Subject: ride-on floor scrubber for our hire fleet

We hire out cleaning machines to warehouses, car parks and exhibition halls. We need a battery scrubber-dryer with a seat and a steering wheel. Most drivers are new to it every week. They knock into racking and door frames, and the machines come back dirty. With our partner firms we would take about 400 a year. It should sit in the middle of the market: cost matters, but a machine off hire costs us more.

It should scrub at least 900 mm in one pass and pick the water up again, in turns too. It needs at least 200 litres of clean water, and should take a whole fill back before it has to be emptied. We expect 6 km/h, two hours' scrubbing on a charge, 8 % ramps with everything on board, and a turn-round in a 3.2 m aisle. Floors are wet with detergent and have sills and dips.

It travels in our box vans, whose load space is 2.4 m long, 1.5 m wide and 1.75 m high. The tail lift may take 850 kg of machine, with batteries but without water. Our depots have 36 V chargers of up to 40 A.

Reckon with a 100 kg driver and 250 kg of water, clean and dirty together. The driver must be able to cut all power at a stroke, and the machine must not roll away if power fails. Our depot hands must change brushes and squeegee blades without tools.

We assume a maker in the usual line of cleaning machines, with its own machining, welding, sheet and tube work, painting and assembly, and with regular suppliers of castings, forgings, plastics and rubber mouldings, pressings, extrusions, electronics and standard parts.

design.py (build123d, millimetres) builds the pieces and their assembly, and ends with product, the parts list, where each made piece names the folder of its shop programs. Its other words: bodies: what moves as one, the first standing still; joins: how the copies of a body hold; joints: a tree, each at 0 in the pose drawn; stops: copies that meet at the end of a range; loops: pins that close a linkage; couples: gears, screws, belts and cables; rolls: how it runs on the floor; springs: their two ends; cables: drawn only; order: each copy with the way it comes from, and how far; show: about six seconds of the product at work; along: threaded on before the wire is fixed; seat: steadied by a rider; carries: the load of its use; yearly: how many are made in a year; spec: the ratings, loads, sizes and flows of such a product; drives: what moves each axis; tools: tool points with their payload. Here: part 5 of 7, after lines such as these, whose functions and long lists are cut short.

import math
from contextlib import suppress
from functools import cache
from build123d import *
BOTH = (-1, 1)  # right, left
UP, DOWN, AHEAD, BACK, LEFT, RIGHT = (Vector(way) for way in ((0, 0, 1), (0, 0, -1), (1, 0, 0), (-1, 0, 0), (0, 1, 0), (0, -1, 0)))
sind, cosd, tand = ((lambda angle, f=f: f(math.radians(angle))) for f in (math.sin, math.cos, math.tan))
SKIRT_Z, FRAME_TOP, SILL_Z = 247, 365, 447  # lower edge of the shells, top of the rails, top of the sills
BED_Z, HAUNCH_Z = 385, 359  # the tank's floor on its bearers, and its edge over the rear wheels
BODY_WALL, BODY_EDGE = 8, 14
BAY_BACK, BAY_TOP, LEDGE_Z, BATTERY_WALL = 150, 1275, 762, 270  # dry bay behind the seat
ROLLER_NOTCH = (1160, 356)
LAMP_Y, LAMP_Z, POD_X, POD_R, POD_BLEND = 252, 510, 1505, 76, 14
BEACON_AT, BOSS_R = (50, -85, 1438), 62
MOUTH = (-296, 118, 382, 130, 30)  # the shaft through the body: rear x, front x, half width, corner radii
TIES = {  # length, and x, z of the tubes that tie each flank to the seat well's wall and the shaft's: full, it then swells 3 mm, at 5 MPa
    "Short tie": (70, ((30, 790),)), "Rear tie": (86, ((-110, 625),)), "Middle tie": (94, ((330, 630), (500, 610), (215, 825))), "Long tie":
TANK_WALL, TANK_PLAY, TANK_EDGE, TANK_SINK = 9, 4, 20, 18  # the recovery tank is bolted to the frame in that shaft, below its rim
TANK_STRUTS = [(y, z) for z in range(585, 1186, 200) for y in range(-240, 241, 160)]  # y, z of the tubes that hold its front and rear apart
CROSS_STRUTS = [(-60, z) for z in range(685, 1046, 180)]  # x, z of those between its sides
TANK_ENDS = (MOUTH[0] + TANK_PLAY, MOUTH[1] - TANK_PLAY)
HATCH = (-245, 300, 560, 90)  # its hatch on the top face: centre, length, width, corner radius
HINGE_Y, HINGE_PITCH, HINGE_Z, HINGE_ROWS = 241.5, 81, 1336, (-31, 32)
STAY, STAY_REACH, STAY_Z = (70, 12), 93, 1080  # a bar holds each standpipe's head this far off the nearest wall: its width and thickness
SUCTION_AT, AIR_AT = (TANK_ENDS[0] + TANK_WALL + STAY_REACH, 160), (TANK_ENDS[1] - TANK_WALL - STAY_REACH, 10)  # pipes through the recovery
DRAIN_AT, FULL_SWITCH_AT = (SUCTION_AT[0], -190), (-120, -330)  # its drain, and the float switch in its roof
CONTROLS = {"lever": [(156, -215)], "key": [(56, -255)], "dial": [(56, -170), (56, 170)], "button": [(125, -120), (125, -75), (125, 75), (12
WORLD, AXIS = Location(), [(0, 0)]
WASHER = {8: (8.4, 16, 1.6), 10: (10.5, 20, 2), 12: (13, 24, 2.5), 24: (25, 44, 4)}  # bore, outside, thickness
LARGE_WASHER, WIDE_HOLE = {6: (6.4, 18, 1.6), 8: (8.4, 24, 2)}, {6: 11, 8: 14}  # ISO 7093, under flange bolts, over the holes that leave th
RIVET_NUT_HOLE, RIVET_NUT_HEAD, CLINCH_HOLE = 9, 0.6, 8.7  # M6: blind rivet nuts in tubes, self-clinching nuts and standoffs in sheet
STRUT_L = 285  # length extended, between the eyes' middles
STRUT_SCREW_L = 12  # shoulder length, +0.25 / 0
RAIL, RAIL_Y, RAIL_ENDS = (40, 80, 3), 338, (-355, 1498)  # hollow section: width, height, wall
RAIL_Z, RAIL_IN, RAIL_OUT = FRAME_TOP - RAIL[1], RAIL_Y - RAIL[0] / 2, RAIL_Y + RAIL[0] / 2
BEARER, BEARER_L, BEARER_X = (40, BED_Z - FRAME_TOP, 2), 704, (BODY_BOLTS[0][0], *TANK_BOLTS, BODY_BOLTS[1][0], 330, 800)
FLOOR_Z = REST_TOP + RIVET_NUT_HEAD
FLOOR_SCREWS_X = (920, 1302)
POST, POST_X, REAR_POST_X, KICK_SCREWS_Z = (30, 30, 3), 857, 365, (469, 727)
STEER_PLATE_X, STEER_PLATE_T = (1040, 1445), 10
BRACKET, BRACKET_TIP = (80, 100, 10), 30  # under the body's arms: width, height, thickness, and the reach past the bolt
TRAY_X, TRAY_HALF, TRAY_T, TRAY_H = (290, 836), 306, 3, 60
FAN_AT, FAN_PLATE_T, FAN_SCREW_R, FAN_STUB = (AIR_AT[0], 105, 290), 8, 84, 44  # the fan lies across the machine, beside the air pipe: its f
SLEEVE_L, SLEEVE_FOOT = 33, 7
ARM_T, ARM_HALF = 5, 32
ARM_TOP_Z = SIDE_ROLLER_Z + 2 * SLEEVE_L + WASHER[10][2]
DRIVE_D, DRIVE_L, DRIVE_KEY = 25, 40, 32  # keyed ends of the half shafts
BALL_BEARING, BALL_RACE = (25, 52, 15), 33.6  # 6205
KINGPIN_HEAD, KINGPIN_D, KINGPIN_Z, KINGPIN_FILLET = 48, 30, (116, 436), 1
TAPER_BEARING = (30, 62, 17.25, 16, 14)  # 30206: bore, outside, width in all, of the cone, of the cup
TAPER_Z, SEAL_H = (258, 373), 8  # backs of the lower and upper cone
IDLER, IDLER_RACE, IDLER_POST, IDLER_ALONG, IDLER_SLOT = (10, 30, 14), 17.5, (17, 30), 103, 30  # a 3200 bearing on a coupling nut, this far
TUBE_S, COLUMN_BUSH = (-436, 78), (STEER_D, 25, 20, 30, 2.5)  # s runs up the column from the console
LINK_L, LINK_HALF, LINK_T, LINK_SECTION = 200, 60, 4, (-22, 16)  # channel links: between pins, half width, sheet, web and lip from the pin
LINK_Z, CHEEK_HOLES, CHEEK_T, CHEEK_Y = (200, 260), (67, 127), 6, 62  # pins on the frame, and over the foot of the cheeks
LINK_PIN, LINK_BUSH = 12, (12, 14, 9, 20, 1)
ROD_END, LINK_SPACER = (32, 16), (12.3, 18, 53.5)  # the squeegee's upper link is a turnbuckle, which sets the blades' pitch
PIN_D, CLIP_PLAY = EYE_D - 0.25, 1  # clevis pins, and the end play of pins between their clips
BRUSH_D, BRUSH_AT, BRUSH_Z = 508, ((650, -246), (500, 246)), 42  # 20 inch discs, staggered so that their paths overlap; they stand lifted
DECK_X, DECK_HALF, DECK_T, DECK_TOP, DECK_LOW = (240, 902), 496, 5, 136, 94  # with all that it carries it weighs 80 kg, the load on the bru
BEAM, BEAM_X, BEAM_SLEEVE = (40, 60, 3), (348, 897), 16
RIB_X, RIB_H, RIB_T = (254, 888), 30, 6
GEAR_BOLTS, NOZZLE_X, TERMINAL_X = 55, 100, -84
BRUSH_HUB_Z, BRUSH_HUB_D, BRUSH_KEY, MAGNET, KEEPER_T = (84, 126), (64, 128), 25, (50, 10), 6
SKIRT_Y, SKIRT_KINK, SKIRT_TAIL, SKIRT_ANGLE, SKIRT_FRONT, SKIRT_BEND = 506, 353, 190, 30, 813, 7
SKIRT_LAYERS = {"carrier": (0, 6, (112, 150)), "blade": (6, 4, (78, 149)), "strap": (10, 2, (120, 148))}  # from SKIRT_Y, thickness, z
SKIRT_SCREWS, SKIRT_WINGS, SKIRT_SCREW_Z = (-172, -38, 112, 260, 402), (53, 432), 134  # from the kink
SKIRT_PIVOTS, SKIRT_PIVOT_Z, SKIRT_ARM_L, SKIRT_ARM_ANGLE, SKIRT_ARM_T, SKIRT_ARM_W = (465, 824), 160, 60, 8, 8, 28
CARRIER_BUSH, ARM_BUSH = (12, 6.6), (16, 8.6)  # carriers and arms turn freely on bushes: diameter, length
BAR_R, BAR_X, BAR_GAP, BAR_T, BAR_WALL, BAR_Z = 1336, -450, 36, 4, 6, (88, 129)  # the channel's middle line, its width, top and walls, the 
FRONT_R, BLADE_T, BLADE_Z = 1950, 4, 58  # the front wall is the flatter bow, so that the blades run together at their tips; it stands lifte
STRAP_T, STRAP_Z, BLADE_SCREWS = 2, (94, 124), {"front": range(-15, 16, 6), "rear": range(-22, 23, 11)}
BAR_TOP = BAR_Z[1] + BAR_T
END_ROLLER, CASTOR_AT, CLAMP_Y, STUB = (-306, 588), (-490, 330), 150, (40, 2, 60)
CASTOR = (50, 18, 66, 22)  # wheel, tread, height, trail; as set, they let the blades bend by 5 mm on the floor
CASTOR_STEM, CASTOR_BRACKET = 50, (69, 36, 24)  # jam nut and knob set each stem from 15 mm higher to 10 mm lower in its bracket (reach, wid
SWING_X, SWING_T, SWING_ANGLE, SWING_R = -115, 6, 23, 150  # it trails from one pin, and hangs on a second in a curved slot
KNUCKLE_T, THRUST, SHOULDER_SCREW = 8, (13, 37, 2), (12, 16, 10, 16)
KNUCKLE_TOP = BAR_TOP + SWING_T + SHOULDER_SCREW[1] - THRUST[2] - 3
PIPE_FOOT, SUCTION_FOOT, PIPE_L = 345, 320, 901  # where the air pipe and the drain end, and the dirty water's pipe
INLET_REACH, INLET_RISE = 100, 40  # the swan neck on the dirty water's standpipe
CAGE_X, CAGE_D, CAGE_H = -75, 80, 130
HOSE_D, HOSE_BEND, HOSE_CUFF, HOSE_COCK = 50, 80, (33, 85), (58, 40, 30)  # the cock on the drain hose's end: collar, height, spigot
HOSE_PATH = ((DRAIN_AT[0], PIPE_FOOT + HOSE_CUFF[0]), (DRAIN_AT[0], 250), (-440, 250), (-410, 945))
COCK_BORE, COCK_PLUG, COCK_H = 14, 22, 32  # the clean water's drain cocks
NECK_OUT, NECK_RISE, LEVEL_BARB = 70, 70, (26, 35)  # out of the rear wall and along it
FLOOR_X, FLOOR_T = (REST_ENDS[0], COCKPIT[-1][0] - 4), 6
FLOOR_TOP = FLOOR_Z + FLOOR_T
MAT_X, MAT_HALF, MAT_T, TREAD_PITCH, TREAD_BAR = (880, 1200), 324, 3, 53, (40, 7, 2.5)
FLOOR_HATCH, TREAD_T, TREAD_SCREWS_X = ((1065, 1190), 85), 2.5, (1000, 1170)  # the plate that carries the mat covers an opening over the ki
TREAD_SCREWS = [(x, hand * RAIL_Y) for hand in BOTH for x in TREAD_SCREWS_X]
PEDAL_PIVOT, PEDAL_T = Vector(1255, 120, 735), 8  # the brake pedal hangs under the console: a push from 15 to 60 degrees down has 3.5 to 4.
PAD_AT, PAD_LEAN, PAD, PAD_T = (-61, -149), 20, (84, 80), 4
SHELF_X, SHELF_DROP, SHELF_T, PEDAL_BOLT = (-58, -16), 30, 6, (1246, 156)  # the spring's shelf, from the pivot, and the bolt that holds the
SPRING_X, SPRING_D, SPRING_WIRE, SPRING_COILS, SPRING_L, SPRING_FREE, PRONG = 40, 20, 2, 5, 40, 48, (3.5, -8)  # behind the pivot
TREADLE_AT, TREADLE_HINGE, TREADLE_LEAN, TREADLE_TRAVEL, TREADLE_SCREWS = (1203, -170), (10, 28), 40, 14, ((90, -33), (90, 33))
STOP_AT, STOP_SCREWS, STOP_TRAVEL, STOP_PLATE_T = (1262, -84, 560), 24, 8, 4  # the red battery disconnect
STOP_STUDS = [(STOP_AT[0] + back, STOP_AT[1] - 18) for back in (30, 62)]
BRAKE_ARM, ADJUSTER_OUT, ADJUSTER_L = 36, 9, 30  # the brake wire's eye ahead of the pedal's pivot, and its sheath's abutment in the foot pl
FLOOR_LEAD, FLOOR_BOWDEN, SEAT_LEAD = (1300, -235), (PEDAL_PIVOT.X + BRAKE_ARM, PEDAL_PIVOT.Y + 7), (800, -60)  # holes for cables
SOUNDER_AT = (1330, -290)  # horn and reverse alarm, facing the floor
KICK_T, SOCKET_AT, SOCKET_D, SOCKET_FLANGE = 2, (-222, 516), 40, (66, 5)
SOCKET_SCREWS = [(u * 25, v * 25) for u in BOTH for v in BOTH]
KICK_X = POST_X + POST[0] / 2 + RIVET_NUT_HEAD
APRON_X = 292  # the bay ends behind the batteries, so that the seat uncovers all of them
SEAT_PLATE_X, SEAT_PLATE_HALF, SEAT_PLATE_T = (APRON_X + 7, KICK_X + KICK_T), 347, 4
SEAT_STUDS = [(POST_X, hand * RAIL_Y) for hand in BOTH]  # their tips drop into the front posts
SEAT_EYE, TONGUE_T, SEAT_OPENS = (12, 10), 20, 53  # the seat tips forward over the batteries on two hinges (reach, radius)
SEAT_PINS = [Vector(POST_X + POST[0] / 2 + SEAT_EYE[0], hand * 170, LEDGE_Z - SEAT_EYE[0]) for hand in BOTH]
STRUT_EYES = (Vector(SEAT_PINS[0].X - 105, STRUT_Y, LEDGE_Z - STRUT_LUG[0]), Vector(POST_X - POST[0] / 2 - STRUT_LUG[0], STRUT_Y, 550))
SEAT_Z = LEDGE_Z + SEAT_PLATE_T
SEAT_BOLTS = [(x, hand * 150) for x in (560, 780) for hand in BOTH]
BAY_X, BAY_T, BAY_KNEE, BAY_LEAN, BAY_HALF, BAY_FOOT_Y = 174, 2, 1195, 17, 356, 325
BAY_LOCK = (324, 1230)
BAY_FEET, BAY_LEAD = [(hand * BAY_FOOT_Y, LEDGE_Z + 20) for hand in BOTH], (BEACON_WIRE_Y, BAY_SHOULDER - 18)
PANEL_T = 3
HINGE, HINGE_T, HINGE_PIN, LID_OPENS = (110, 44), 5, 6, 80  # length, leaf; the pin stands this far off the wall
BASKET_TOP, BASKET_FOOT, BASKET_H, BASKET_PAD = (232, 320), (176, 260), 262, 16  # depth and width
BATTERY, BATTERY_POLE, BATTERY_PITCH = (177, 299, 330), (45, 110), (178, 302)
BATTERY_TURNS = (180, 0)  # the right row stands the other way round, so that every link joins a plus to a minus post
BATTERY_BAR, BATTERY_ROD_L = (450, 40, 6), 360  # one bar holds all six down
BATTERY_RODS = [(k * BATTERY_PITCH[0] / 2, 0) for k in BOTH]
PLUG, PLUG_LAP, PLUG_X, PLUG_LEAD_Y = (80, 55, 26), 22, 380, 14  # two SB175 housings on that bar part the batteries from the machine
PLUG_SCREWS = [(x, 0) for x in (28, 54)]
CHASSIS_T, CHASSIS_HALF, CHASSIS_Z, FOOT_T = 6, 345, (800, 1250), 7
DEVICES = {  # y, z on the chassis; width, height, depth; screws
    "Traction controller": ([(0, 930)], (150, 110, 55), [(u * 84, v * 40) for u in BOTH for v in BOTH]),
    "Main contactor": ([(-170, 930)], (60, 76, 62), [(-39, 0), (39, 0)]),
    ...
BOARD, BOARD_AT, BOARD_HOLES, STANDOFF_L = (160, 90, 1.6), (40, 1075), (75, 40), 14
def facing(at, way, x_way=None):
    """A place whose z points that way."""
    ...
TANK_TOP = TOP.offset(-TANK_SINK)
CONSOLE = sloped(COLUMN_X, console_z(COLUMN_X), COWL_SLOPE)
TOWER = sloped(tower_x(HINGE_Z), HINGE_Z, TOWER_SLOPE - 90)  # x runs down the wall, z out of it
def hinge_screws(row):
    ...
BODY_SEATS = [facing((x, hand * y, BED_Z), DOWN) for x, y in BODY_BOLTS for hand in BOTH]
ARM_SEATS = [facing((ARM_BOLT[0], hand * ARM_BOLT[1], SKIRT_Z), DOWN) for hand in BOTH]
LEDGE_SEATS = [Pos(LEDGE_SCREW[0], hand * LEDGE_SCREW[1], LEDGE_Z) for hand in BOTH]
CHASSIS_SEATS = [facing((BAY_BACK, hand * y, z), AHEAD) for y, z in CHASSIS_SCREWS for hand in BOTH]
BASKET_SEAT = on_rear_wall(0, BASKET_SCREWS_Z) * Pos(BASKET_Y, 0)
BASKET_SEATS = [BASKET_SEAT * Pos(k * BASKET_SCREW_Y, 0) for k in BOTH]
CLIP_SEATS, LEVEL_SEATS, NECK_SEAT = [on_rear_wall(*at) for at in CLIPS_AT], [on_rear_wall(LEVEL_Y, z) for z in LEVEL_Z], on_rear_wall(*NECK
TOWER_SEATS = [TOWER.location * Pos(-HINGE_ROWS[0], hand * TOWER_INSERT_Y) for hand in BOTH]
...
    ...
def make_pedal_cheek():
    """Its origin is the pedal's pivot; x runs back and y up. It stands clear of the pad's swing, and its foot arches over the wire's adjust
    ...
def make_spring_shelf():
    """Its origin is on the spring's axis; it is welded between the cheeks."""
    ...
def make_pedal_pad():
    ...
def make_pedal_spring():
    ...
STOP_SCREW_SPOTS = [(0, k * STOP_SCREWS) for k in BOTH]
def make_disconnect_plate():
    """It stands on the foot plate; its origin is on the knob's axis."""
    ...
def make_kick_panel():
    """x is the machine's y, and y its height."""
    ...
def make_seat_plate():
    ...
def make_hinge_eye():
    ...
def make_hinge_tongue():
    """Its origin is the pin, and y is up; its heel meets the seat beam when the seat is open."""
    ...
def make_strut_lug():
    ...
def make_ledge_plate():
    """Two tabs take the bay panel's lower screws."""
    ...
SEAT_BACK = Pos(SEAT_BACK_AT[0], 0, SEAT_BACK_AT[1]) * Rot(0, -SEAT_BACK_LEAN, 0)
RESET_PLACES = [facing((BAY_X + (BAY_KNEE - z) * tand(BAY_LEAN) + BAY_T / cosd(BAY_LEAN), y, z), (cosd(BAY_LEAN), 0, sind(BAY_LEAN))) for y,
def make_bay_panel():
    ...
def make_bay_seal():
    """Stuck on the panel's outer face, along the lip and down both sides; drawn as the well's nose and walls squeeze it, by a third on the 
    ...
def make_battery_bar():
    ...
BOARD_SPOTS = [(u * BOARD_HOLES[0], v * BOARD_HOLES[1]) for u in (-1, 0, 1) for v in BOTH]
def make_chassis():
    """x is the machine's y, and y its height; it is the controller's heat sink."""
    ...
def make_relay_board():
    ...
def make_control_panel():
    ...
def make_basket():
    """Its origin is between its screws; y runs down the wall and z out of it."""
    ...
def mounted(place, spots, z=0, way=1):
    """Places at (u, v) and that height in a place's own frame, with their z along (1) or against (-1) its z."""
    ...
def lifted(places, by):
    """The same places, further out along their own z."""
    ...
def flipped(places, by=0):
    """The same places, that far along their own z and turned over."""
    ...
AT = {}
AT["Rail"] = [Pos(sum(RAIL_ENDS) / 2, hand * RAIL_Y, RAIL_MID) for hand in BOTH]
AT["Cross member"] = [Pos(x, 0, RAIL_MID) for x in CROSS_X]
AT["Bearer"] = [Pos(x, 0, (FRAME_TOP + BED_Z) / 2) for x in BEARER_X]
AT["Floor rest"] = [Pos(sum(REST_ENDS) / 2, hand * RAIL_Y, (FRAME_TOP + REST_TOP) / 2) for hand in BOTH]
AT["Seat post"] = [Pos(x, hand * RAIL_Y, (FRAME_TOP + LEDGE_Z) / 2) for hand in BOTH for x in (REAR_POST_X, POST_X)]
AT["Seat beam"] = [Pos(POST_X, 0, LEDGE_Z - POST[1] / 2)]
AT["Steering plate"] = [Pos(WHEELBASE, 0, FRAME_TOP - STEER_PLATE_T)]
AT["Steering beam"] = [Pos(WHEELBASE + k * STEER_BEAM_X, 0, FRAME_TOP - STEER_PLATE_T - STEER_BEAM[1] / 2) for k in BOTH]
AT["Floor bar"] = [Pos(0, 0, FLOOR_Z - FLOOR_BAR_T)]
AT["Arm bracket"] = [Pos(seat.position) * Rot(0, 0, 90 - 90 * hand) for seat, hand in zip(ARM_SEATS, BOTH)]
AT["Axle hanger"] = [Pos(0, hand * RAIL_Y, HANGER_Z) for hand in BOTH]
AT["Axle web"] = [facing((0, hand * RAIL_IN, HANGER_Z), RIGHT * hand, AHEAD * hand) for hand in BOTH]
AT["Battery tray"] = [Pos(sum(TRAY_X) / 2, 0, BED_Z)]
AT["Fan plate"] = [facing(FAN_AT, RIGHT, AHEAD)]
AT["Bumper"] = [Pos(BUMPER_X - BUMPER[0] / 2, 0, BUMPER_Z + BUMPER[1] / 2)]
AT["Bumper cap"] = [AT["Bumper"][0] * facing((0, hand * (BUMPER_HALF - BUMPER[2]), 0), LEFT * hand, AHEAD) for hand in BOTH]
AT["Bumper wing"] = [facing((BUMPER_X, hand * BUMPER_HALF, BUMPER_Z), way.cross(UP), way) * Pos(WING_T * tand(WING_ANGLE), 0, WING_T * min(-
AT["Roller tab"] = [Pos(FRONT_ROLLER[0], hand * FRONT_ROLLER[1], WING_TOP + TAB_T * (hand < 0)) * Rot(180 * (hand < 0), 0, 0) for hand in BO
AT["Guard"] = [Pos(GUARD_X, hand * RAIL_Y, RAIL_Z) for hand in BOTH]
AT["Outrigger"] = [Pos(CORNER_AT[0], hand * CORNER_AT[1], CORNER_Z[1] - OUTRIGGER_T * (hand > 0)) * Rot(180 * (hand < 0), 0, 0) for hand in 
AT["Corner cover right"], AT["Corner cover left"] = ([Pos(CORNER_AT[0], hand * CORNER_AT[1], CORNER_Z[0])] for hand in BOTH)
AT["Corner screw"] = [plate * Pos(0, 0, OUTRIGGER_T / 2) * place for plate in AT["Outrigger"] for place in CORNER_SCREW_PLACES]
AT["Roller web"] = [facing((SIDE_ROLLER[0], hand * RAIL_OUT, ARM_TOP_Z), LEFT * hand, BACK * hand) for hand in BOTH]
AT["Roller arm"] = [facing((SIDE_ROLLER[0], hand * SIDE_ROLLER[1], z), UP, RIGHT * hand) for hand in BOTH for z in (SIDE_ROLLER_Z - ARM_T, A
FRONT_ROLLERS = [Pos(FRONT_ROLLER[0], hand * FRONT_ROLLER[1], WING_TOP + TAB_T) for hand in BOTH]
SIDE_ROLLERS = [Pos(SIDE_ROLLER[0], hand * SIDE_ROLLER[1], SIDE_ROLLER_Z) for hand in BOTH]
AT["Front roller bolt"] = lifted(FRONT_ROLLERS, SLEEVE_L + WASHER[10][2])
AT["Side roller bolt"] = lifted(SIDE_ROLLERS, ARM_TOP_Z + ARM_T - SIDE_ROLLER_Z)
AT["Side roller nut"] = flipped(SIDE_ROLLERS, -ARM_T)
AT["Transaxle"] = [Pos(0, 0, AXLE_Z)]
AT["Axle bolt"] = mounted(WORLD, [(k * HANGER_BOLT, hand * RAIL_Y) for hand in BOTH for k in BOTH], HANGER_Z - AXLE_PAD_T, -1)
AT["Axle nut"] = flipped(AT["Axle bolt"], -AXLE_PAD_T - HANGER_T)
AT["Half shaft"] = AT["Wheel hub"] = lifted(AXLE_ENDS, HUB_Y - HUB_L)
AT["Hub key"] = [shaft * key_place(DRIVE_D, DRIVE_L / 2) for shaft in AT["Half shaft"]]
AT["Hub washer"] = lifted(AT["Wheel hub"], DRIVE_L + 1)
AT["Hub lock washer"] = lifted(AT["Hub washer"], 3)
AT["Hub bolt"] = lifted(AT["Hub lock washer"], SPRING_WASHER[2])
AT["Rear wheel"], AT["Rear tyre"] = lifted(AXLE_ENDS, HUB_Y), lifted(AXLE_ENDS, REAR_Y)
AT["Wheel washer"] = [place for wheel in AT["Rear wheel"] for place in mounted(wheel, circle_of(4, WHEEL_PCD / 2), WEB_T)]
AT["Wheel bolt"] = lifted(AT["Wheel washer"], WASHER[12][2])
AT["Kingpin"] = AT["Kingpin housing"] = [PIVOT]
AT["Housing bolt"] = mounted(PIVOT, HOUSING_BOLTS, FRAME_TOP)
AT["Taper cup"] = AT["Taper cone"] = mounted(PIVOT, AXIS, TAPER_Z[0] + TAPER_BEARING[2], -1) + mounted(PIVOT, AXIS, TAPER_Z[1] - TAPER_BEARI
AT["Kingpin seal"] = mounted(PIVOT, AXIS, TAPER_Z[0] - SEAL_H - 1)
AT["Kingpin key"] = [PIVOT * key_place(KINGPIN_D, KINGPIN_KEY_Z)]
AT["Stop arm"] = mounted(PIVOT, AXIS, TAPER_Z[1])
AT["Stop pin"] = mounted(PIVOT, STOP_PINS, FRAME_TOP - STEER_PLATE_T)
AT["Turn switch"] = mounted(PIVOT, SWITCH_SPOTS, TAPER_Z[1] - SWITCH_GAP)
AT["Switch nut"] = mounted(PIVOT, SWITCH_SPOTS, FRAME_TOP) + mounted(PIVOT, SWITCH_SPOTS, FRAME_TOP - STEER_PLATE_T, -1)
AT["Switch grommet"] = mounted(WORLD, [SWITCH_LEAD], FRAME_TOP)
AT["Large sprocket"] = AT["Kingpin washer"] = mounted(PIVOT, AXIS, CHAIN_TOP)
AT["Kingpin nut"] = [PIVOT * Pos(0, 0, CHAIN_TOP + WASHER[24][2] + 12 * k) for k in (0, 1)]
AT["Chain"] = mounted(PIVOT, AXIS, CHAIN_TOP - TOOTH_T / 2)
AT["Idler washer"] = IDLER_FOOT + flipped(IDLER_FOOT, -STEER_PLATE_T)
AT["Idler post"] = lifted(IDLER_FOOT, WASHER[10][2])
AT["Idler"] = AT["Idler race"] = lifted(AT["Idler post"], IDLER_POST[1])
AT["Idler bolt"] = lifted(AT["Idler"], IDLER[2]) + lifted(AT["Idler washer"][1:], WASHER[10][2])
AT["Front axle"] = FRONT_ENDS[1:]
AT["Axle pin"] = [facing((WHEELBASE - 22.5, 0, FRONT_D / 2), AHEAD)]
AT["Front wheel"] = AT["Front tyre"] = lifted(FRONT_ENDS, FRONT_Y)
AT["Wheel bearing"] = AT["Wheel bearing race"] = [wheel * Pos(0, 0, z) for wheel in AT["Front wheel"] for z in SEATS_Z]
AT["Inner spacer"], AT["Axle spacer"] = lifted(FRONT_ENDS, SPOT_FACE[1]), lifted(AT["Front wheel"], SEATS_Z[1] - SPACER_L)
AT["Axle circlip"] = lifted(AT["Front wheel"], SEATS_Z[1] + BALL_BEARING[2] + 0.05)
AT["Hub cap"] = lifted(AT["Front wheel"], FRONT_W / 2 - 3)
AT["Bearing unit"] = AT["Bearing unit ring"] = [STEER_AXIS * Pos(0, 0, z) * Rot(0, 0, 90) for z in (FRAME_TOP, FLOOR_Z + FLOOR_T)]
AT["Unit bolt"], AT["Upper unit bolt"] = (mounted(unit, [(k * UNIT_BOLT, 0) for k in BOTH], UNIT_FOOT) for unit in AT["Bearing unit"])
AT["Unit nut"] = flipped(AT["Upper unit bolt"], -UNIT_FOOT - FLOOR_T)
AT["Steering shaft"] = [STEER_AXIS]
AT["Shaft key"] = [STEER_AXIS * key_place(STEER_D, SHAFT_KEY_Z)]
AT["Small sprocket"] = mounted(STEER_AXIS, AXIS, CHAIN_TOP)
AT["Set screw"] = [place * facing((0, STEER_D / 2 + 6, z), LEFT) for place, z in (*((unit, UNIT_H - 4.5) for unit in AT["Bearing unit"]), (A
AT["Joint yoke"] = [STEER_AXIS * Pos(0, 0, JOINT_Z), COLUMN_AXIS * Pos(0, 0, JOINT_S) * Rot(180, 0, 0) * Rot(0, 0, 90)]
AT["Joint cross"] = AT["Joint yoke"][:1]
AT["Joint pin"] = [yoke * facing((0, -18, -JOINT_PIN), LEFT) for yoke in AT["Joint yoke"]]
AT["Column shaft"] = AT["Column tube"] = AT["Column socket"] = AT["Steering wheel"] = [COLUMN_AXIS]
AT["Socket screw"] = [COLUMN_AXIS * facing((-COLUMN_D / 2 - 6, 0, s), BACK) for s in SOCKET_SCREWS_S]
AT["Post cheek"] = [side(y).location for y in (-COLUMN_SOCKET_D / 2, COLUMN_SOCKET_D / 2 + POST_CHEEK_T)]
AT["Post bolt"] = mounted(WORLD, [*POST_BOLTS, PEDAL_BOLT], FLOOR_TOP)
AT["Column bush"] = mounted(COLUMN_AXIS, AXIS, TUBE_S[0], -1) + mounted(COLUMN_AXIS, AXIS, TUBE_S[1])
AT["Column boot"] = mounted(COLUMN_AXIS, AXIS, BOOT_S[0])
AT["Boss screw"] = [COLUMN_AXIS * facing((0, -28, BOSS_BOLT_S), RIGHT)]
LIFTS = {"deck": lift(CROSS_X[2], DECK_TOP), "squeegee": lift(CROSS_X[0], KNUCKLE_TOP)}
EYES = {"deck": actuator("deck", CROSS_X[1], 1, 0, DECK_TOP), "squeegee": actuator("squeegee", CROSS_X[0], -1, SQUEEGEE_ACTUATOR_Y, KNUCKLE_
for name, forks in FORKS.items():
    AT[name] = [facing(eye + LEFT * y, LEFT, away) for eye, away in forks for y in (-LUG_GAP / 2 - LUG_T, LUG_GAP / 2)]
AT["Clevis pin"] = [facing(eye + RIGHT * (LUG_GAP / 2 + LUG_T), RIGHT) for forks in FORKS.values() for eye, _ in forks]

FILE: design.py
AT["Clevis clip"] = lifted(AT["Clevis pin"], -CLEVIS_GRIP - 1.05)
AT["Actuator"] = [facing(rear, front - rear, (LEFT if front.X > rear.X else RIGHT).cross(front - rear)) for rear, front in EYES.values()]
AT["Actuator rod"] = [case * Pos(0, 0, (front - rear).length) for case, (rear, front) in zip(AT["Actuator"], EYES.values())]
AT["Link hanger"] = [facing((pins[0].X, y, RAIL_Z), LEFT, DOWN) for pins in LIFTS.values() for y in (-CHEEK_Y - CHEEK_T, CHEEK_Y)]
AT["Link cheek"] = [facing(pins[2] + Vector(0, y, -CHEEK_HOLES[0]), LEFT, UP) for pins in LIFTS.values() for y in (-CHEEK_Y - CHEEK_T, CHEEK_Y)]
AT["Lift link"] = [facing(a, (a - b).cross(LEFT), b - a) for pins in LIFTS.values() for a, b in zip(pins, pins[2:])]
AT["Tilt link"] = [AT["Lift link"].pop()]
AT["Link spacer"] = [AT["Tilt link"][0] * facing((x, hand * ROD_END[1] / 2, 0), LEFT * hand) for x in (0, LINK_L) for hand in BOTH]
AT["Link bush"] = [link * facing((x, hand * LINK_HALF, 0), LEFT * hand) for link in AT["Lift link"] for x in (0, LINK_L) for hand in BOTH]
AT["Link pin"] = [facing(pin, LEFT) for pins in LIFTS.values() for pin in pins]
AT["Link clip"] = [pin * Rot(turn, 0, 0) * Pos(0, 0, CHEEK_Y + CHEEK_T + CLIP_PLAY / 2 + 0.025) for pin in AT["Link pin"] for turn in (180, 0)]

AT["Deck"] = [Pos(0, 0, DECK_TOP - DECK_T)]
AT["Deck beam"] = [Pos(sum(BEAM_X) / 2, hand * (DECK_HALF - BEAM[0] / 2), DECK_TOP + BEAM[1] / 2) for hand in BOTH]
AT["Beam cap"] = [beam * facing((end * (BEAM_X[1] - BEAM_X[0]) / 2, 0, 0), AHEAD * end, LEFT) for beam in AT["Deck beam"] for end in BOTH]
AT["Deck rib"] = [facing((sum(RIB_X) / 2, y, DECK_TOP), RIGHT, AHEAD) for y in (-CHEEK_Y - CHEEK_T - 6, CHEEK_Y + CHEEK_T + 6 + RIB_T)]
AT["Brush motor"] = mounted(WORLD, BRUSH_AT, DECK_TOP)
AT["Motor bolt"] = [place for motor in AT["Brush motor"] for place in mounted(motor, GEAR_BOLT_SPOTS, -DECK_T, -1)]
AT["Brush shaft"] = AT["Brush hub"] = mounted(WORLD, BRUSH_AT, BRUSH_HUB_Z[1], -1)
AT["Brush key"] = [shaft * key_place(DRIVE_D, BRUSH_SHAFT_L / 2) for shaft in AT["Brush shaft"]]
AT["Brush magnet"] = mounted(WORLD, BRUSH_AT, BRUSH_HUB_Z[0] + MAGNET[1], -1)
AT["Magnet screw"] = lifted(AT["Brush magnet"], MAGNET[1] - 0.5)
AT["Brush disc"] = AT["Brush plate"] = AT["Bristles"] = mounted(WORLD, BRUSH_AT)
AT["Nozzle"] = [motor * Pos(NOZZLE_X, 0) for motor in AT["Brush motor"]]
AT["Nozzle nut"] = flipped(AT["Nozzle"], -DECK_T)
SKIRTS = [Pos(SKIRT_KINK, hand * SKIRT_Y, SKIRT_SCREW_Z) for hand in BOTH]
AT["Skirt carrier right"], AT["Skirt carrier left"] = AT["Skirt blade right"], AT["Skirt blade left"] = SKIRTS[:1], SKIRTS[1:]
AT["Skirt strap"] = [SKIRTS[0] * Rot(180, 0, 0), SKIRTS[1]]
AT["Skirt screw"], AT["Skirt wing screw"] = ([strap * on_skirt(at, sum(SKIRT_LAYERS["strap"][:2])) for strap in AT["Skirt strap"] for at in spots] for spots in (SKIRT_SCREWS, SKIRT_WINGS))
SKIRT_ARMS = [facing((x, hand * (SKIRT_Y - SKIRT_ARM_T), SKIRT_PIVOT_Z), LEFT * hand, (cosd(SKIRT_ARM_ANGLE), 0, sind(SKIRT_ARM_ANGLE))) for hand in BOTH for x in SKIRT_PIVOTS]
AT["Latch arm"], AT["Skirt arm"] = SKIRT_ARMS[::2], SKIRT_ARMS[1::2]
AT["Skirt latch"] = AT["Latch pin"] = [arm * Pos(SKIRT_ARM_L / 2, 0, SKIRT_ARM_T) for arm in AT["Latch arm"]]
AT["Arm bush"] = [arm * Pos(SKIRT_ARM_L, 0) for arm in SKIRT_ARMS]
AT["Arm washer"], AT["Bush washer"] = lifted(AT["Arm bush"], -WASHER[10][2]), lifted(AT["Arm bush"], ARM_BUSH[1])
AT["Arm bolt"] = lifted(AT["Bush washer"], WASHER[10][2])
AT["Beam sleeve"], AT["Arm nut"] = lifted(AT["Arm washer"], -BEAM[0]), flipped(AT["Arm washer"], -BEAM[0])
AT["Carrier bush"] = lifted(SKIRT_ARMS, SKIRT_ARM_T)
AT["Carrier washer"] = lifted(AT["Carrier bush"], CARRIER_BUSH[1])
AT["Carrier bolt"] = lifted(AT["Carrier washer"], WASHER[8][2])
AT["Skirt stop"] = [facing((x, hand * (DECK_HALF - BEAM[2]), z), LEFT * hand) for hand in BOTH for x, z, _ in SKIRT_STOPS]

BAR, SWING = Pos(BAR_X, 0), Pos(SWING_X, 0)
for name in ("Bar top", "Bar front", "Bar rear", "Front blade", "Rear blade", "Front strap", "Rear strap"):
    AT[name] = [BAR]
AT["Hose stub"] = mounted(BAR, AXIS, BAR_TOP)
AT["Blade wing screw"] = flipped([BAR * on_bar("front", -BLADE_T - STRAP_T, angle) for angle in BLADE_SCREWS["front"]])
AT["Blade knob"] = [BAR * on_bar("rear", BLADE_T + STRAP_T, angle) for angle in BLADE_SCREWS["rear"]]
AT["Clamp knob"] = mounted(BAR, [(CLAMP_X, hand * CLAMP_Y) for hand in BOTH], BAR_TOP + SWING_T)
AT["Bar nut"] = flipped(AT["Clamp knob"], -SWING_T - BAR_T)
AT["Castor head"] = AT["Castor fork"] = [Pos(CASTOR_AT[0], hand * CASTOR_AT[1], BAR_Z[1]) * Rot(0, 0, 180) for hand in BOTH]
AT["Castor wheel"] = [fork * facing((CASTOR[3], 0, CASTOR[0] / 2 - CASTOR[2]), LEFT) for fork in AT["Castor fork"]]
AT["Castor bracket"] = [facing((CASTOR_AT[0], hand * CASTOR_AT[1], BAR_TOP), UP, (BAR_X + BAR_R - CASTOR_AT[0], -hand * CASTOR_AT[1], 0)) for hand in BOTH]
AT["Castor knob"], AT["Castor nut"] = lifted(AT["Castor bracket"], CASTOR_BRACKET[2]), flipped(AT["Castor bracket"], CASTOR_BRACKET[2] - BAR_T)
END_ROLLERS = [Pos(END_ROLLER[0], hand * END_ROLLER[1], BAR_TOP) for hand in BOTH]
AT["End roller bolt"] = lifted(END_ROLLERS, SLEEVE_L + WASHER[10][2])
AT["End roller nut"] = flipped(END_ROLLERS, -BAR_T)
AT["Roller sleeve"] = [*FRONT_ROLLERS, *(place * Pos(0, 0, k * SLEEVE_L) for place in SIDE_ROLLERS for k in (0, 1)), *END_ROLLERS]
AT["Roller"] = lifted(AT["Roller sleeve"], SLEEVE_FOOT)
AT["Roller washer"] = [*lifted(FRONT_ROLLERS, SLEEVE_L), *lifted(SIDE_ROLLERS, 2 * SLEEVE_L), *lifted(END_ROLLERS, SLEEVE_L)]
AT["Swing plate"] = mounted(SWING, AXIS, BAR_TOP)
AT["Knuckle"] = mounted(SWING, AXIS, KNUCKLE_TOP - KNUCKLE_T)
AT["Swing pin"] = mounted(SWING, [(0, 0), (-SWING_R, 0)], BAR_TOP + SWING_T + SHOULDER_SCREW[1])
AT["Swing washer"], AT["Swing nut"] = lifted(AT["Swing pin"], -3), flipped(AT["Swing pin"], -SHOULDER_SCREW[1] - SWING_T)
AT["Thrust washer"] = lifted(AT["Swing pin"], -SHOULDER_SCREW[1]) + lifted(AT["Swing washer"], -THRUST[2])
AT["Squeegee cuff"] = lifted(AT["Hose stub"], STUB[2])

AT["Standpipe"] = [Pos(*SUCTION_AT, SUCTION_FOOT), Pos(*AIR_AT, PIPE_FOOT)]
AT["Pipe stay"] = [Pos(*SUCTION_AT, STAY_Z) * Rot(0, 0, 180), Pos(*AIR_AT, STAY_Z)]
AT["Drain stub"] = mounted(WORLD, [DRAIN_AT], PIPE_FOOT)
AT["Tank cuff"], AT["Fan hose"] = AT["Standpipe"][:1], [AT["Standpipe"][1] * Rot(0, 0, 90)]
AT["Inlet elbow"], AT["Float cage"] = (lifted([place], PIPE_L) for place in AT["Standpipe"])
AT["Debris basket"] = [AT["Inlet elbow"][0] * Pos(INLET_REACH, 0)]
AT["Tank strut"] = [facing((TANK_ENDS[0], *at), AHEAD) for at in TANK_STRUTS]
AT["Cross strut"] = [facing((x, TANK_PLAY - MOUTH[2], z), LEFT) for x, z in CROSS_STRUTS]
AT.update(TIE_SEATS)
AT["Tie cap"] = [cap for name, seats in TIE_SEATS.items() for cap in lifted(seats, TIES[name][0] - BODY_WALL)]
AT["Lid tie"] = LID_TIE_SEATS
AT["Balance elbow"], AT["Tank boss"] = BALANCE_SEATS, TANK_SEATS
AT["Tank port"] = AT["Full switch"] = [FULL_SEAT]
AT["Float ball"] = [AT["Float cage"][0] * Pos(CAGE_X, 0, 46 - CAGE_H)]
AT["Lint screen"] = [AT["Float cage"][0] * Pos(CAGE_X, 0)]
AT["Hatch seal"] = [TANK_TOP.location * Pos(HATCH[0], 0)]
AT["Vacuum fan"] = AT["Fan plate"]
AT["Fan screw"] = mounted(AT["Vacuum fan"][0], circle_of(3, FAN_SCREW_R), -6, -1)
AT["Water valve"], AT["Drain cock"], AT["Valve insert"] = VALVE_SEATS, COCK_SEATS, WET_SEATS[20]
AT["Cock plug"] = [seat * facing((0, 0, COCK_H / 2), AHEAD, UP) for seat in COCK_SEATS]
AT["Filler neck"] = [NECK_SEAT * Rot(0, 0, -90)]
AT["Neck cap"] = [AT["Filler neck"][0] * facing((NECK_RISE, 0, NECK_OUT), AHEAD)]
AT["Level elbow"] = [seat * Rot(0, 0, 90 * k) for seat, k in zip(LEVEL_SEATS, BOTH)]
AT["Filler cap"] = [FILLER]
AT["Drain hose"] = [Pos(0, DRAIN_AT[1])]
AT["Hose cock"] = [on_drain_hose(HOSE_PATH[-1][1])]
AT["Hose cock disc"] = [AT["Hose cock"][0] * facing((0, 0, HOSE_COCK[1] / 2), AHEAD, UP)]
AT["Hose clamp"] = [Pos(*DRAIN_AT, PIPE_FOOT + 8) * Rot(0, 0, -90), AT["Float cage"][0] * Pos(0, 0, -26) * Rot(0, 0, 90), AT["Hose cock"][0] * Pos(0, 0, -20) * Rot(0, 0, 90),
                    AT["Tank cuff"][0] * Pos(0, 0, 8) * Rot(0, 0, 180), AT["Squeegee cuff"][0] * Pos(0, 0, -22) * Rot(0, 0, 180),
                    AT["Fan hose"][0] * Pos(0, 0, 8) * Rot(0, 0, 180), AT["Vacuum fan"][0] * Pos(0, 0, FAN_STUB - 20) * Rot(0, 0, 180)]
AT["Hose clip"], AT["Suction clip"] = CLIP_SEATS[:1], CLIP_SEATS[1:]
AT["Clip screw"] = lifted(CLIP_SEATS, 4)

AT["Foot plate"] = [Pos(0, 0, FLOOR_Z)]
AT["Floor screw"] = mounted(WORLD, [(x, hand * RAIL_Y) for hand in BOTH for x in FLOOR_SCREWS_X], FLOOR_TOP)
AT["Tread plate"], AT["Tread mat"] = [Pos(0, 0, FLOOR_TOP)], [Pos(sum(MAT_X) / 2, 0, FLOOR_TOP + TREAD_T)]
AT["Tread screw"] = mounted(AT["Tread plate"][0], TREAD_SCREWS, TREAD_T)
AT["Grommet"], AT["Small grommet"], AT["Adjuster nut"] = (mounted(WORLD, spots, FLOOR_TOP) for spots in (STOP_STUDS, [FLOOR_LEAD], [FLOOR_BOWDEN]))
AT["Brake adjuster"] = lifted(AT["Adjuster nut"], ADJUSTER_OUT)
AT["Pedal lever"] = [Pos(PEDAL_PIVOT)]
AT["Pedal pad"] = [Pos(PEDAL_PIVOT) * PAD_PLACE]
AT["Pedal rubber"] = lifted(AT["Pedal pad"], PAD_T)
AT["Pedal spacer"] = [facing(PEDAL_PIVOT + LEFT * hand * (PEDAL_T / 2 + 0.25), LEFT * hand) for hand in BOTH]
AT["Pedal spring"] = AT["Spring bolt"] = [Pos(PEDAL_PIVOT) * Pos(-SPRING_X, 0, -SHELF_DROP)]
AT["Spring shelf"], AT["Spring nut"] = lifted(AT["Spring bolt"], -SHELF_T), flipped(AT["Spring bolt"], -SHELF_T)
AT["Accelerator"] = [Pos(*TREADLE_AT, FLOOR_TOP)]
AT["Treadle"] = [AT["Accelerator"][0] * Pos(TREADLE_HINGE[0], 0, TREADLE_HINGE[1]) * Rot(0, -TREADLE_LEAN, 0)]
AT["Accelerator bolt"] = mounted(AT["Accelerator"][0], TREADLE_SCREWS, 4)
AT["Disconnect plate"] = AT["Disconnect"] = AT["Disconnect knob"] = [facing(STOP_AT, BACK, RIGHT)]
AT["Disconnect screw"] = mounted(AT["Disconnect"][0], STOP_SCREW_SPOTS, STOP_PLATE_T)
AT["Kick panel"] = [facing((KICK_X, 0, 0), AHEAD, LEFT)]
AT["Kick screw"] = mounted(AT["Kick panel"][0], [(hand * RAIL_Y, z) for hand in BOTH for z in KICK_SCREWS_Z], KICK_T)
AT["Rivet nut"] = lifted(AT["Floor screw"], -FLOOR_T - RIVET_NUT_HEAD) + lifted(AT["Kick screw"], -KICK_T - RIVET_NUT_HEAD)
AT["Charge socket"] = mounted(AT["Kick panel"][0], [SOCKET_AT], KICK_T)
AT["Flange screw"] = mounted(AT["Charge socket"][0], SOCKET_SCREWS, SOCKET_FLANGE[1])
AT["Battery"] = [AT["Battery tray"][0] * Pos(k * BATTERY_PITCH[0], hand * BATTERY_PITCH[1] / 2, TRAY_T) * Rot(0, 0, turn) for hand, turn in zip(BOTH, BATTERY_TURNS) for k in (-1, 0, 1)]
AT["Battery bar"] = lifted(AT["Battery tray"], TRAY_T + BATTERY[2])
AT["Tray nut"], AT["Battery nut"] = mounted(AT["Battery tray"][0], BATTERY_RODS, 0, -1), mounted(AT["Battery bar"][0], BATTERY_RODS, BATTERY_BAR[2])
AT["Battery rod"] = mounted(AT["Battery tray"][0], BATTERY_RODS, BATTERY_ROD_L - 8)

AT["Battery plug"] = AT["Battery socket"] = [Pos(PLUG_X, 0, BED_Z + TRAY_T + BATTERY[2] + BATTERY_BAR[2])]
AT["Plug screw"] = mounted(AT["Battery socket"][0], PLUG_SCREWS, PLUG[2] - 2)
AT["Seat plate"] = AT["Ledge plate"] = AT["Edge guard"] = [Pos(0, 0, LEDGE_Z)]
APRON_SEATS = [facing((APRON_X, *at), AHEAD) for at in BAY_FEET]
AT["Ledge washer"], AT["Clinch nut"] = lifted(LEDGE_SEATS, SEAT_PLATE_T), flipped(APRON_SEATS, -SEAT_PLATE_T)
AT["Seat stud"] = mounted(WORLD, SEAT_STUDS, SEAT_Z)
AT["Ledge screw"] = lifted(AT["Ledge washer"], LARGE_WASHER[6][2])
AT["Hinge tongue"] = [facing(pin + LEFT * TONGUE_T / 2, RIGHT, AHEAD) for pin in SEAT_PINS]
STRUT_SHUT = STRUT_EYES[1] - STRUT_EYES[0]
AT["Strut"] = [facing(STRUT_EYES[0], LEFT, STRUT_SHUT)]
AT["Strut rod"] = [AT["Strut"][0] * Pos(STRUT_SHUT.length - STRUT_L, 0)]
AT["Strut lug"] = [facing(eye + LEFT * STRUT_SCREW_L / 2, LEFT, away) for eye, away in zip(STRUT_EYES, (DOWN, BACK))]
AT["Strut screw"] = flipped(AT["Strut lug"])
AT["Seat back"] = [SEAT_BACK]
AT["Seat bolt"] = mounted(WORLD, SEAT_BOLTS, LEDGE_Z, -1)
AT["Chassis"] = [facing((BAY_BACK, 0, 0), AHEAD, LEFT)]
AT["Chassis washer"] = lifted(CHASSIS_SEATS, CHASSIS_T)
AT["Chassis screw"] = lifted(AT["Chassis washer"], LARGE_WASHER[6][2])
AT["Panel post"] = mounted(AT["Chassis"][0], [(hand * BAY_LOCK[0], BAY_LOCK[1]) for hand in BOTH])
for name, (spots, _, _) in DEVICES.items():
    AT[name] = mounted(AT["Chassis"][0], spots, CHASSIS_T)
AT["Device screw"] = [place for name, (_, _, screws) in DEVICES.items() for unit in AT[name] for place in mounted(unit, screws, FOOT_T)]
AT["Relay board"] = mounted(AT["Chassis"][0], [BOARD_AT], STANDOFF_L)
AT["Standoff"], AT["Board screw"] = (mounted(AT["Relay board"][0], BOARD_SPOTS, z) for z in (-STANDOFF_L, BOARD[2]))
AT["Bay washer"] = lifted(AT["Panel post"], BAY_X + BAY_T - BAY_BACK)
AT["Bay grommet"] = [facing((BAY_X + BAY_T, *BAY_LEAD), AHEAD)]
AT["Bay screw"] = lifted(AT["Bay washer"], 2) + lifted(APRON_SEATS, BAY_T)
AT["Reset boot"] = RESET_PLACES
AT["Control panel"] = [CONSOLE.location]
AT["Panel screw"] = lifted(PANEL_SEATS, PANEL_T)
CONTROL_NAMES = {"lever": "Direction lever", "key": "Key switch", "dial": "Dial", "button": "Push button", "lamp": "Full lamp", "gauge": "Battery gauge"}
for kind, name in CONTROL_NAMES.items():
    AT[name] = mounted(CONSOLE.location, CONTROLS[kind], PANEL_T)
AT["Control nut"] = flipped([place for name in list(CONTROL_NAMES.values())[:-1] for place in AT[name]], -PANEL_T)
AT["Horn button"] = [AT["Push button"].pop()]
AT["Sounder"] = mounted(WORLD, [SOUNDER_AT], FRAME_TOP - STEER_PLATE_T, -1)
AT["Sounder nut"] = flipped(AT["Sounder"], -STEER_PLATE_T)
AT["Gauge nut"] = flipped(AT["Battery gauge"], -PANEL_T)
AT["Lamp"] = AT["Lamp lens"] = [facing((POD_X, hand * LAMP_Y, LAMP_Z), AHEAD) for hand in BOTH]
AT["Beacon"] = AT["Beacon lens"] = [Pos(BEACON_AT)]
AT["Beacon screw"] = lifted(BEACON_SEATS, 3)
AT["Body leaf"] = AT["Lid leaf"] = mounted(TOWER.location, [(0, hand * HINGE_Y) for hand in BOTH])
AT["Hinge screw"] = lifted(hinge_screws(0) + hinge_screws(1), HINGE_T)
AT["Basket"] = [BASKET_SEAT]
AT["Basket screw"] = lifted(BASKET_SEATS, BASKET_PAD + 3)
AT["Body insert"], AT["Cowl insert"], AT["Sill boss"], AT["Lid insert"] = TOWER_SEATS, PANEL_SEATS, SILL_SEATS, hinge_screws(1)
AT["Foot insert"], AT["Beacon insert"] = COWL_SEATS, BEACON_SEATS
AT["Body boss"], AT["Foot boss"] = WET_SEATS[6], WET_SEATS[8]
for name, seats, steel in (("Body", BODY_SEATS, BEARER[2]), ("Tank", TANK_SEATS, BEARER[2]), ("Bracket", ARM_SEATS, BRACKET[2]), ("Cowl", COWL_SEATS, STEER_PLATE_T)):
    AT[f"{name} washer"], AT[f"{name} bolt"] = lifted(seats, steel), lifted(seats, steel + LARGE_WASHER[8][2])
SILL_GAP = ROLLER_NOTCH[1] - ARM_TOP_Z - ARM_T
AT["Sill spacer"], AT["Sill washer"] = SILL_SEATS, lifted(SILL_SEATS, SILL_GAP + ARM_T)
AT["Sill bolt"] = lifted(AT["Sill washer"], LARGE_WASHER[6][2])
for name in ("Body right", "Body left", "Cowl", "Lid", "Recovery tank", "Seat frame", "Seat cushion", "Bay panel", "Bay seal"):
    AT[name] = [WORLD]


if __name__ == "__main__":
    assembly = Compound(children=[
        AT["Body right"][0] * make_body_right(),  # Body right-1
        AT["Body left"][0] * make_body_left(),  # Body left-1
        AT["Cowl"][0] * make_cowl(),  # Cowl-1
        AT["Lid"][0] * make_lid(),  # Lid-1
        AT["Recovery tank"][0] * make_recovery_tank(),  # Recovery tank-1
        *[place * piece for piece in [make_standpipe()] for place in AT["Standpipe"]],  # Standpipe
        AT["Drain stub"][0] * make_drain_stub(),  # Drain stub-1
        *[place * piece for piece in [make_tank_strut()] for place in AT["Tank strut"]],  # Tank strut
        *[place * piece for piece in [make_cross_strut()] for place in AT["Cross strut"]],  # Cross strut
        *[place * piece for piece in [make_pipe_stay()] for place in AT["Pipe stay"]],  # Pipe stay
        *[place * piece for piece in [make_short_tie()] for place in AT["Short tie"]],  # Short tie
        *[place * piece for piece in [make_rear_tie()] for place in AT["Rear tie"]],  # Rear tie
        *[place * piece for piece in [make_middle_tie()] for place in AT["Middle tie"]],  # Middle tie
        *[place * piece for piece in [make_long_tie()] for place in AT["Long tie"]],  # Long tie
        *[place * piece for piece in [make_tie_cap()] for place in AT["Tie cap"]],  # Tie cap
        *[place * piece for piece in [make_lid_tie()] for place in AT["Lid tie"]],  # Lid tie
        *[place * piece for piece in [make_rail()] for place in AT["Rail"]],  # Rail
        *[place * piece for piece in [make_cross_member()] for place in AT["Cross member"]],  # Cross member
        *[place * piece for piece in [make_bearer()] for place in AT["Bearer"]],  # Bearer
        *[place * piece for piece in [make_floor_rest()] for place in AT["Floor rest"]],  # Floor rest
        *[place * piece for piece in [make_seat_post()] for place in AT["Seat post"]],  # Seat post
        AT["Seat beam"][0] * make_seat_beam(),  # Seat beam-1
        AT["Steering plate"][0] * make_steering_plate(),  # Steering plate-1
        *[place * piece for piece in [make_steering_beam()] for place in AT["Steering beam"]],  # Steering beam
        AT["Floor bar"][0] * make_floor_bar(),  # Floor bar-1
        *[place * piece for piece in [make_arm_bracket()] for place in AT["Arm bracket"]],  # Arm bracket
        *[place * piece for piece in [make_axle_hanger()] for place in AT["Axle hanger"]],  # Axle hanger
        *[place * piece for piece in [make_axle_web()] for place in AT["Axle web"]],  # Axle web
        AT["Battery tray"][0] * make_battery_tray(),  # Battery tray-1
        AT["Fan plate"][0] * make_fan_plate(),  # Fan plate-1
        AT["Bumper"][0] * make_bumper(),  # Bumper-1
        *[place * piece for piece in [make_bumper_cap()] for place in AT["Bumper cap"]],  # Bumper cap
        *[place * piece for piece in [make_bumper_wing()] for place in AT["Bumper wing"]],  # Bumper wing
        *[place * piece for piece in [make_roller_tab()] for place in AT["Roller tab"]],  # Roller tab
        *[place * piece for piece in [make_guard()] for place in AT["Guard"]],  # Guard
        *[place * piece for piece in [make_outrigger()] for place in AT["Outrigger"]],  # Outrigger
        *[place * piece for piece in [make_roller_web()] for place in AT["Roller web"]],  # Roller web
        *[place * piece for piece in [make_roller_arm()] for place in AT["Roller arm"]],  # Roller arm
        *[place * piece for piece in [make_link_hanger()] for place in AT["Link hanger"]],  # Link hanger
        *[place * piece for piece in [make_lug()] for place in AT["Lug"]],  # Lug
        *[place * piece for piece in [make_hinge_eye()] for place in AT["Hinge eye"]],  # Hinge eye
        *[place * piece for piece in [make_strut_lug()] for place in AT["Strut lug"]],  # Strut lug
        AT["Corner cover right"][0] * make_corner_cover_right(),  # Corner cover right-1
        AT["Corner cover left"][0] * make_corner_cover_left(),  # Corner cover left-1
        *[place * piece for piece in [make_lift_link()] for place in AT["Lift link"]],  # Lift link
        *[place * piece for piece in [make_link_cheek()] for place in AT["Link cheek"]],  # Link cheek
        *[place * piece for piece in [make_slotted_lug()] for place in AT["Slotted lug"]],  # Slotted lug
        *[place * piece for piece in [make_knuckle_lug()] for place in AT["Knuckle lug"]],  # Knuckle lug
        AT["Deck"][0] * make_deck(),  # Deck-1
        *[place * piece for piece in [make_deck_rib()] for place in AT["Deck rib"]],  # Deck rib
        *[place * piece for piece in [make_deck_beam()] for place in AT["Deck beam"]],  # Deck beam
        *[place * piece for piece in [make_beam_cap()] for place in AT["Beam cap"]],  # Beam cap
        *[place * piece for piece in [make_beam_sleeve()] for place in AT["Beam sleeve"]],  # Beam sleeve
        *[place * piece for piece in [make_skirt_arm()] for place in AT["Skirt arm"]],  # Skirt arm
        *[place * piece for piece in [make_latch_arm()] for place in AT["Latch arm"]],  # Latch arm
        AT["Skirt carrier right"][0] * make_skirt_carrier_right(),  # Skirt carrier right-1
        AT["Skirt carrier left"][0] * make_skirt_carrier_left(),  # Skirt carrier left-1
        AT["Knuckle"][0] * make_knuckle(),  # Knuckle-1
        AT["Stop arm"][0] * make_stop_arm(),  # Stop arm-1
        AT["Foot plate"][0] * make_foot_plate(),  # Foot plate-1
        AT["Tread plate"][0] * make_tread_plate(),  # Tread plate-1
        *[place * piece for piece in [make_pedal_cheek()] for place in AT["Pedal cheek"]],  # Pedal cheek
        AT["Spring shelf"][0] * make_spring_shelf(),  # Spring shelf-1
        *[place * piece for piece in [make_post_cheek()] for place in AT["Post cheek"]],  # Post cheek
        AT["Column socket"][0] * make_column_socket(),  # Column socket-1
        AT["Disconnect plate"][0] * make_disconnect_plate(),  # Disconnect plate-1
        AT["Pedal lever"][0] * make_pedal_lever(),  # Pedal lever-1
        AT["Pedal pad"][0] * make_pedal_pad(),  # Pedal pad-1
        AT["Kick panel"][0] * make_kick_panel(),  # Kick panel-1
        AT["Seat plate"][0] * make_seat_plate(),  # Seat plate-1
        *[place * piece for piece in [make_hinge_tongue()] for place in AT["Hinge tongue"]],  # Hinge tongue
        AT["Ledge plate"][0] * make_ledge_plate(),  # Ledge plate-1
        AT["Bay panel"][0] * make_bay_panel(),  # Bay panel-1
        AT["Battery bar"][0] * make_battery_bar(),  # Battery bar-1
        AT["Control panel"][0] * make_control_panel(),  # Control panel-1

        AT["Column tube"][0] * make_column_tube(),  # Column tube-1
        AT["Swing plate"][0] * make_swing_plate(),  # Swing plate-1
        *[place * piece for piece in [make_roller_sleeve()] for place in AT["Roller sleeve"]],  # Roller sleeve
        *[place * piece for piece in [make_axle_spacer()] for place in AT["Axle spacer"]],  # Axle spacer
        *[place * piece for piece in [make_inner_spacer()] for place in AT["Inner spacer"]],  # Inner spacer
        AT["Kingpin housing"][0] * make_kingpin_housing(),  # Kingpin housing-1
        *[place * piece for piece in [make_wheel_hub()] for place in AT["Wheel hub"]],  # Wheel hub
        AT["Kingpin"][0] * make_kingpin(),  # Kingpin-1
        AT["Front axle"][0] * make_front_axle(),  # Front axle-1
        AT["Steering shaft"][0] * make_steering_shaft(),  # Steering shaft-1
        AT["Column shaft"][0] * make_column_shaft(),  # Column shaft-1
        *[place * piece for piece in [make_link_pin()] for place in AT["Link pin"]],  # Link pin
        *[place * piece for piece in [make_carrier_bush()] for place in AT["Carrier bush"]],  # Carrier bush
        *[place * piece for piece in [make_arm_bush()] for place in AT["Arm bush"]],  # Arm bush
        *[place * piece for piece in [make_clevis_pin()] for place in AT["Clevis pin"]],  # Clevis pin
        *[place * piece for piece in [make_skirt_strap()] for place in AT["Skirt strap"]],  # Skirt strap
        AT["Bar top"][0] * make_bar_top(),  # Bar top-1
        AT["Bar front"][0] * make_bar_front(),  # Bar front-1
        AT["Bar rear"][0] * make_bar_rear(),  # Bar rear-1
        *[place * piece for piece in [make_castor_bracket()] for place in AT["Castor bracket"]],  # Castor bracket
        AT["Hose stub"][0] * make_hose_stub(),  # Hose stub-1
        AT["Front strap"][0] * make_front_strap(),  # Front strap-1
        AT["Rear strap"][0] * make_rear_strap(),  # Rear strap-1
        *[place * piece for piece in [make_rear_wheel()] for place in AT["Rear wheel"]],  # Rear wheel
        *[place * piece for piece in [make_front_wheel()] for place in AT["Front wheel"]],  # Front wheel
        *[place * piece for piece in [make_brush_hub()] for place in AT["Brush hub"]],  # Brush hub
        AT["Chassis"][0] * make_chassis(),  # Chassis-1
        *[place * piece for piece in [make_rear_tyre()] for place in AT["Rear tyre"]],  # Rear tyre
        *[place * piece for piece in [make_front_tyre()] for place in AT["Front tyre"]],  # Front tyre
        AT["Skirt blade right"][0] * make_skirt_blade_right(),  # Skirt blade right-1
        AT["Skirt blade left"][0] * make_skirt_blade_left(),  # Skirt blade left-1
        AT["Front blade"][0] * make_front_blade(),  # Front blade-1
        AT["Rear blade"][0] * make_rear_blade(),  # Rear blade-1
        AT["Column boot"][0] * make_column_boot(),  # Column boot-1
        AT["Tread mat"][0] * make_tread_mat(),  # Tread mat-1
        *[place * piece for piece in [make_roller()] for place in AT["Roller"]],  # Roller
        AT["Pedal spring"][0] * make_pedal_spring(),  # Pedal spring-1
        AT["Relay board"][0] * make_relay_board(),  # Relay board-1
        AT["Transaxle"][0] * make_transaxle(),  # Transaxle-1
        *[place * piece for piece in [make_half_shaft()] for place in AT["Half shaft"]],  # Half shaft
        *[place * piece for piece in [make_brush_motor()] for place in AT["Brush motor"]],  # Brush motor
        *[place * piece for piece in [make_brush_shaft()] for place in AT["Brush shaft"]],  # Brush shaft
        *[place * piece for piece in [make_actuator()] for place in AT["Actuator"]],  # Actuator
        *[place * piece for piece in [make_actuator_rod()] for place in AT["Actuator rod"]],  # Actuator rod
        AT["Tilt link"][0] * make_tilt_link(),  # Tilt link-1
        *[place * piece for piece in [make_skirt_latch()] for place in AT["Skirt latch"]],  # Skirt latch
        *[place * piece for piece in [make_latch_pin()] for place in AT["Latch pin"]],  # Latch pin
        AT["Vacuum fan"][0] * make_vacuum_fan(),  # Vacuum fan-1
        *[place * piece for piece in [make_water_valve()] for place in AT["Water valve"]],  # Water valve
        *[place * piece for piece in [make_hose_tail()] for place in AT["Nozzle"]],  # Nozzle
        *[place * piece for piece in [make_brush_disc()] for place in AT["Brush disc"]],  # Brush disc
        *[place * piece for piece in [make_brush_plate()] for place in AT["Brush plate"]],  # Brush plate
        *[place * piece for piece in [make_bristles()] for place in AT["Bristles"]],  # Bristles
        *[place * piece for piece in [make_brush_magnet()] for place in AT["Brush magnet"]],  # Brush magnet
        AT["Float cage"][0] * make_float_cage(),  # Float cage-1
        AT["Float ball"][0] * make_float_ball(),  # Float ball-1
        AT["Lint screen"][0] * make_lint_screen(),  # Lint screen-1
        AT["Inlet elbow"][0] * make_inlet_elbow(),  # Inlet elbow-1
        AT["Debris basket"][0] * make_debris_basket(),  # Debris basket-1
        AT["Hatch seal"][0] * make_hatch_seal(),  # Hatch seal-1
        AT["Bay seal"][0] * make_bay_seal(),  # Bay seal-1
        AT["Fan hose"][0] * make_fan_hose(),  # Fan hose-1
        AT["Full switch"][0] * make_full_switch(),  # Full switch-1
        AT["Squeegee cuff"][0] * make_squeegee_cuff(),  # Squeegee cuff-1
        AT["Tank cuff"][0] * make_tank_cuff(),  # Tank cuff-1
        AT["Filler cap"][0] * make_filler_cap(),  # Filler cap-1
        AT["Filler neck"][0] * make_filler_neck(),  # Filler neck-1
        AT["Neck cap"][0] * make_neck_cap(),  # Neck cap-1
        *[place * piece for piece in [make_level_elbow()] for place in AT["Level elbow"]],  # Level elbow
        *[place * piece for piece in [make_balance_elbow()] for place in AT["Balance elbow"]],  # Balance elbow
        *[place * piece for piece in [make_drain_cock()] for place in AT["Drain cock"]],  # Drain cock
        *[place * piece for piece in [make_cock_plug()] for place in AT["Cock plug"]],  # Cock plug
        AT["Drain hose"][0] * make_drain_hose(),  # Drain hose-1
        AT["Hose cock"][0] * make_hose_cock(),  # Hose cock-1
        AT["Hose cock disc"][0] * make_hose_cock_disc(),  # Hose cock disc-1
        *[place * piece for piece in [make_hose_clamp()] for place in AT["Hose clamp"]],  # Hose clamp
        AT["Hose clip"][0] * make_hose_clip(),  # Hose clip-1
        AT["Suction clip"][0] * make_suction_clip(),  # Suction clip-1
        AT["Basket"][0] * make_basket(),  # Basket-1
        *[place * piece for piece in [make_bearing_ring(BALL_RACE + 0.1, *BALL_BEARING[1:])] for place in AT["Wheel bearing"]],  # Wheel bearing
        *[place * piece for piece in [make_bearing_ring(BALL_BEARING[0], BALL_RACE, BALL_BEARING[2])] for place in AT["Wheel bearing race"]],  # Wheel bearing race
        *[place * piece for piece in [make_taper_cup()] for place in AT["Taper cup"]],  # Taper cup
        *[place * piece for piece in [make_taper_cone()] for place in AT["Taper cone"]],  # Taper cone
        AT["Kingpin seal"][0] * make_ring(KINGPIN_HEAD, TAPER_BEARING[1], SEAL_H),  # Kingpin seal-1
        *[place * piece for piece in [make_bearing_unit()] for place in AT["Bearing unit"]],  # Bearing unit
        *[place * piece for piece in [make_bearing_unit_ring()] for place in AT["Bearing unit ring"]],  # Bearing unit ring
        AT["Large sprocket"][0] * make_large_sprocket(),  # Large sprocket-1
        AT["Small sprocket"][0] * make_small_sprocket(),  # Small sprocket-1
        AT["Chain"][0] * make_chain(),  # Chain-1
        AT["Idler"][0] * make_bearing_ring(IDLER_RACE + 0.1, *IDLER[1:]),  # Idler-1
        AT["Idler race"][0] * make_bearing_ring(IDLER[0], IDLER_RACE, IDLER[2]),  # Idler race-1
        AT["Idler post"][0] * make_nut(10, *IDLER_POST),  # Idler post-1
        *[place * piece for piece in [make_joint_yoke()] for place in AT["Joint yoke"]],  # Joint yoke
        AT["Joint cross"][0] * make_joint_cross(),  # Joint cross-1
        *[place * piece for piece in [make_flanged_bush(*COLUMN_BUSH)] for place in AT["Column bush"]],  # Column bush
        *[place * piece for piece in [make_flanged_bush(*LINK_BUSH)] for place in AT["Link bush"]],  # Link bush
        *[place * piece for piece in [make_hub_cap()] for place in AT["Hub cap"]],  # Hub cap
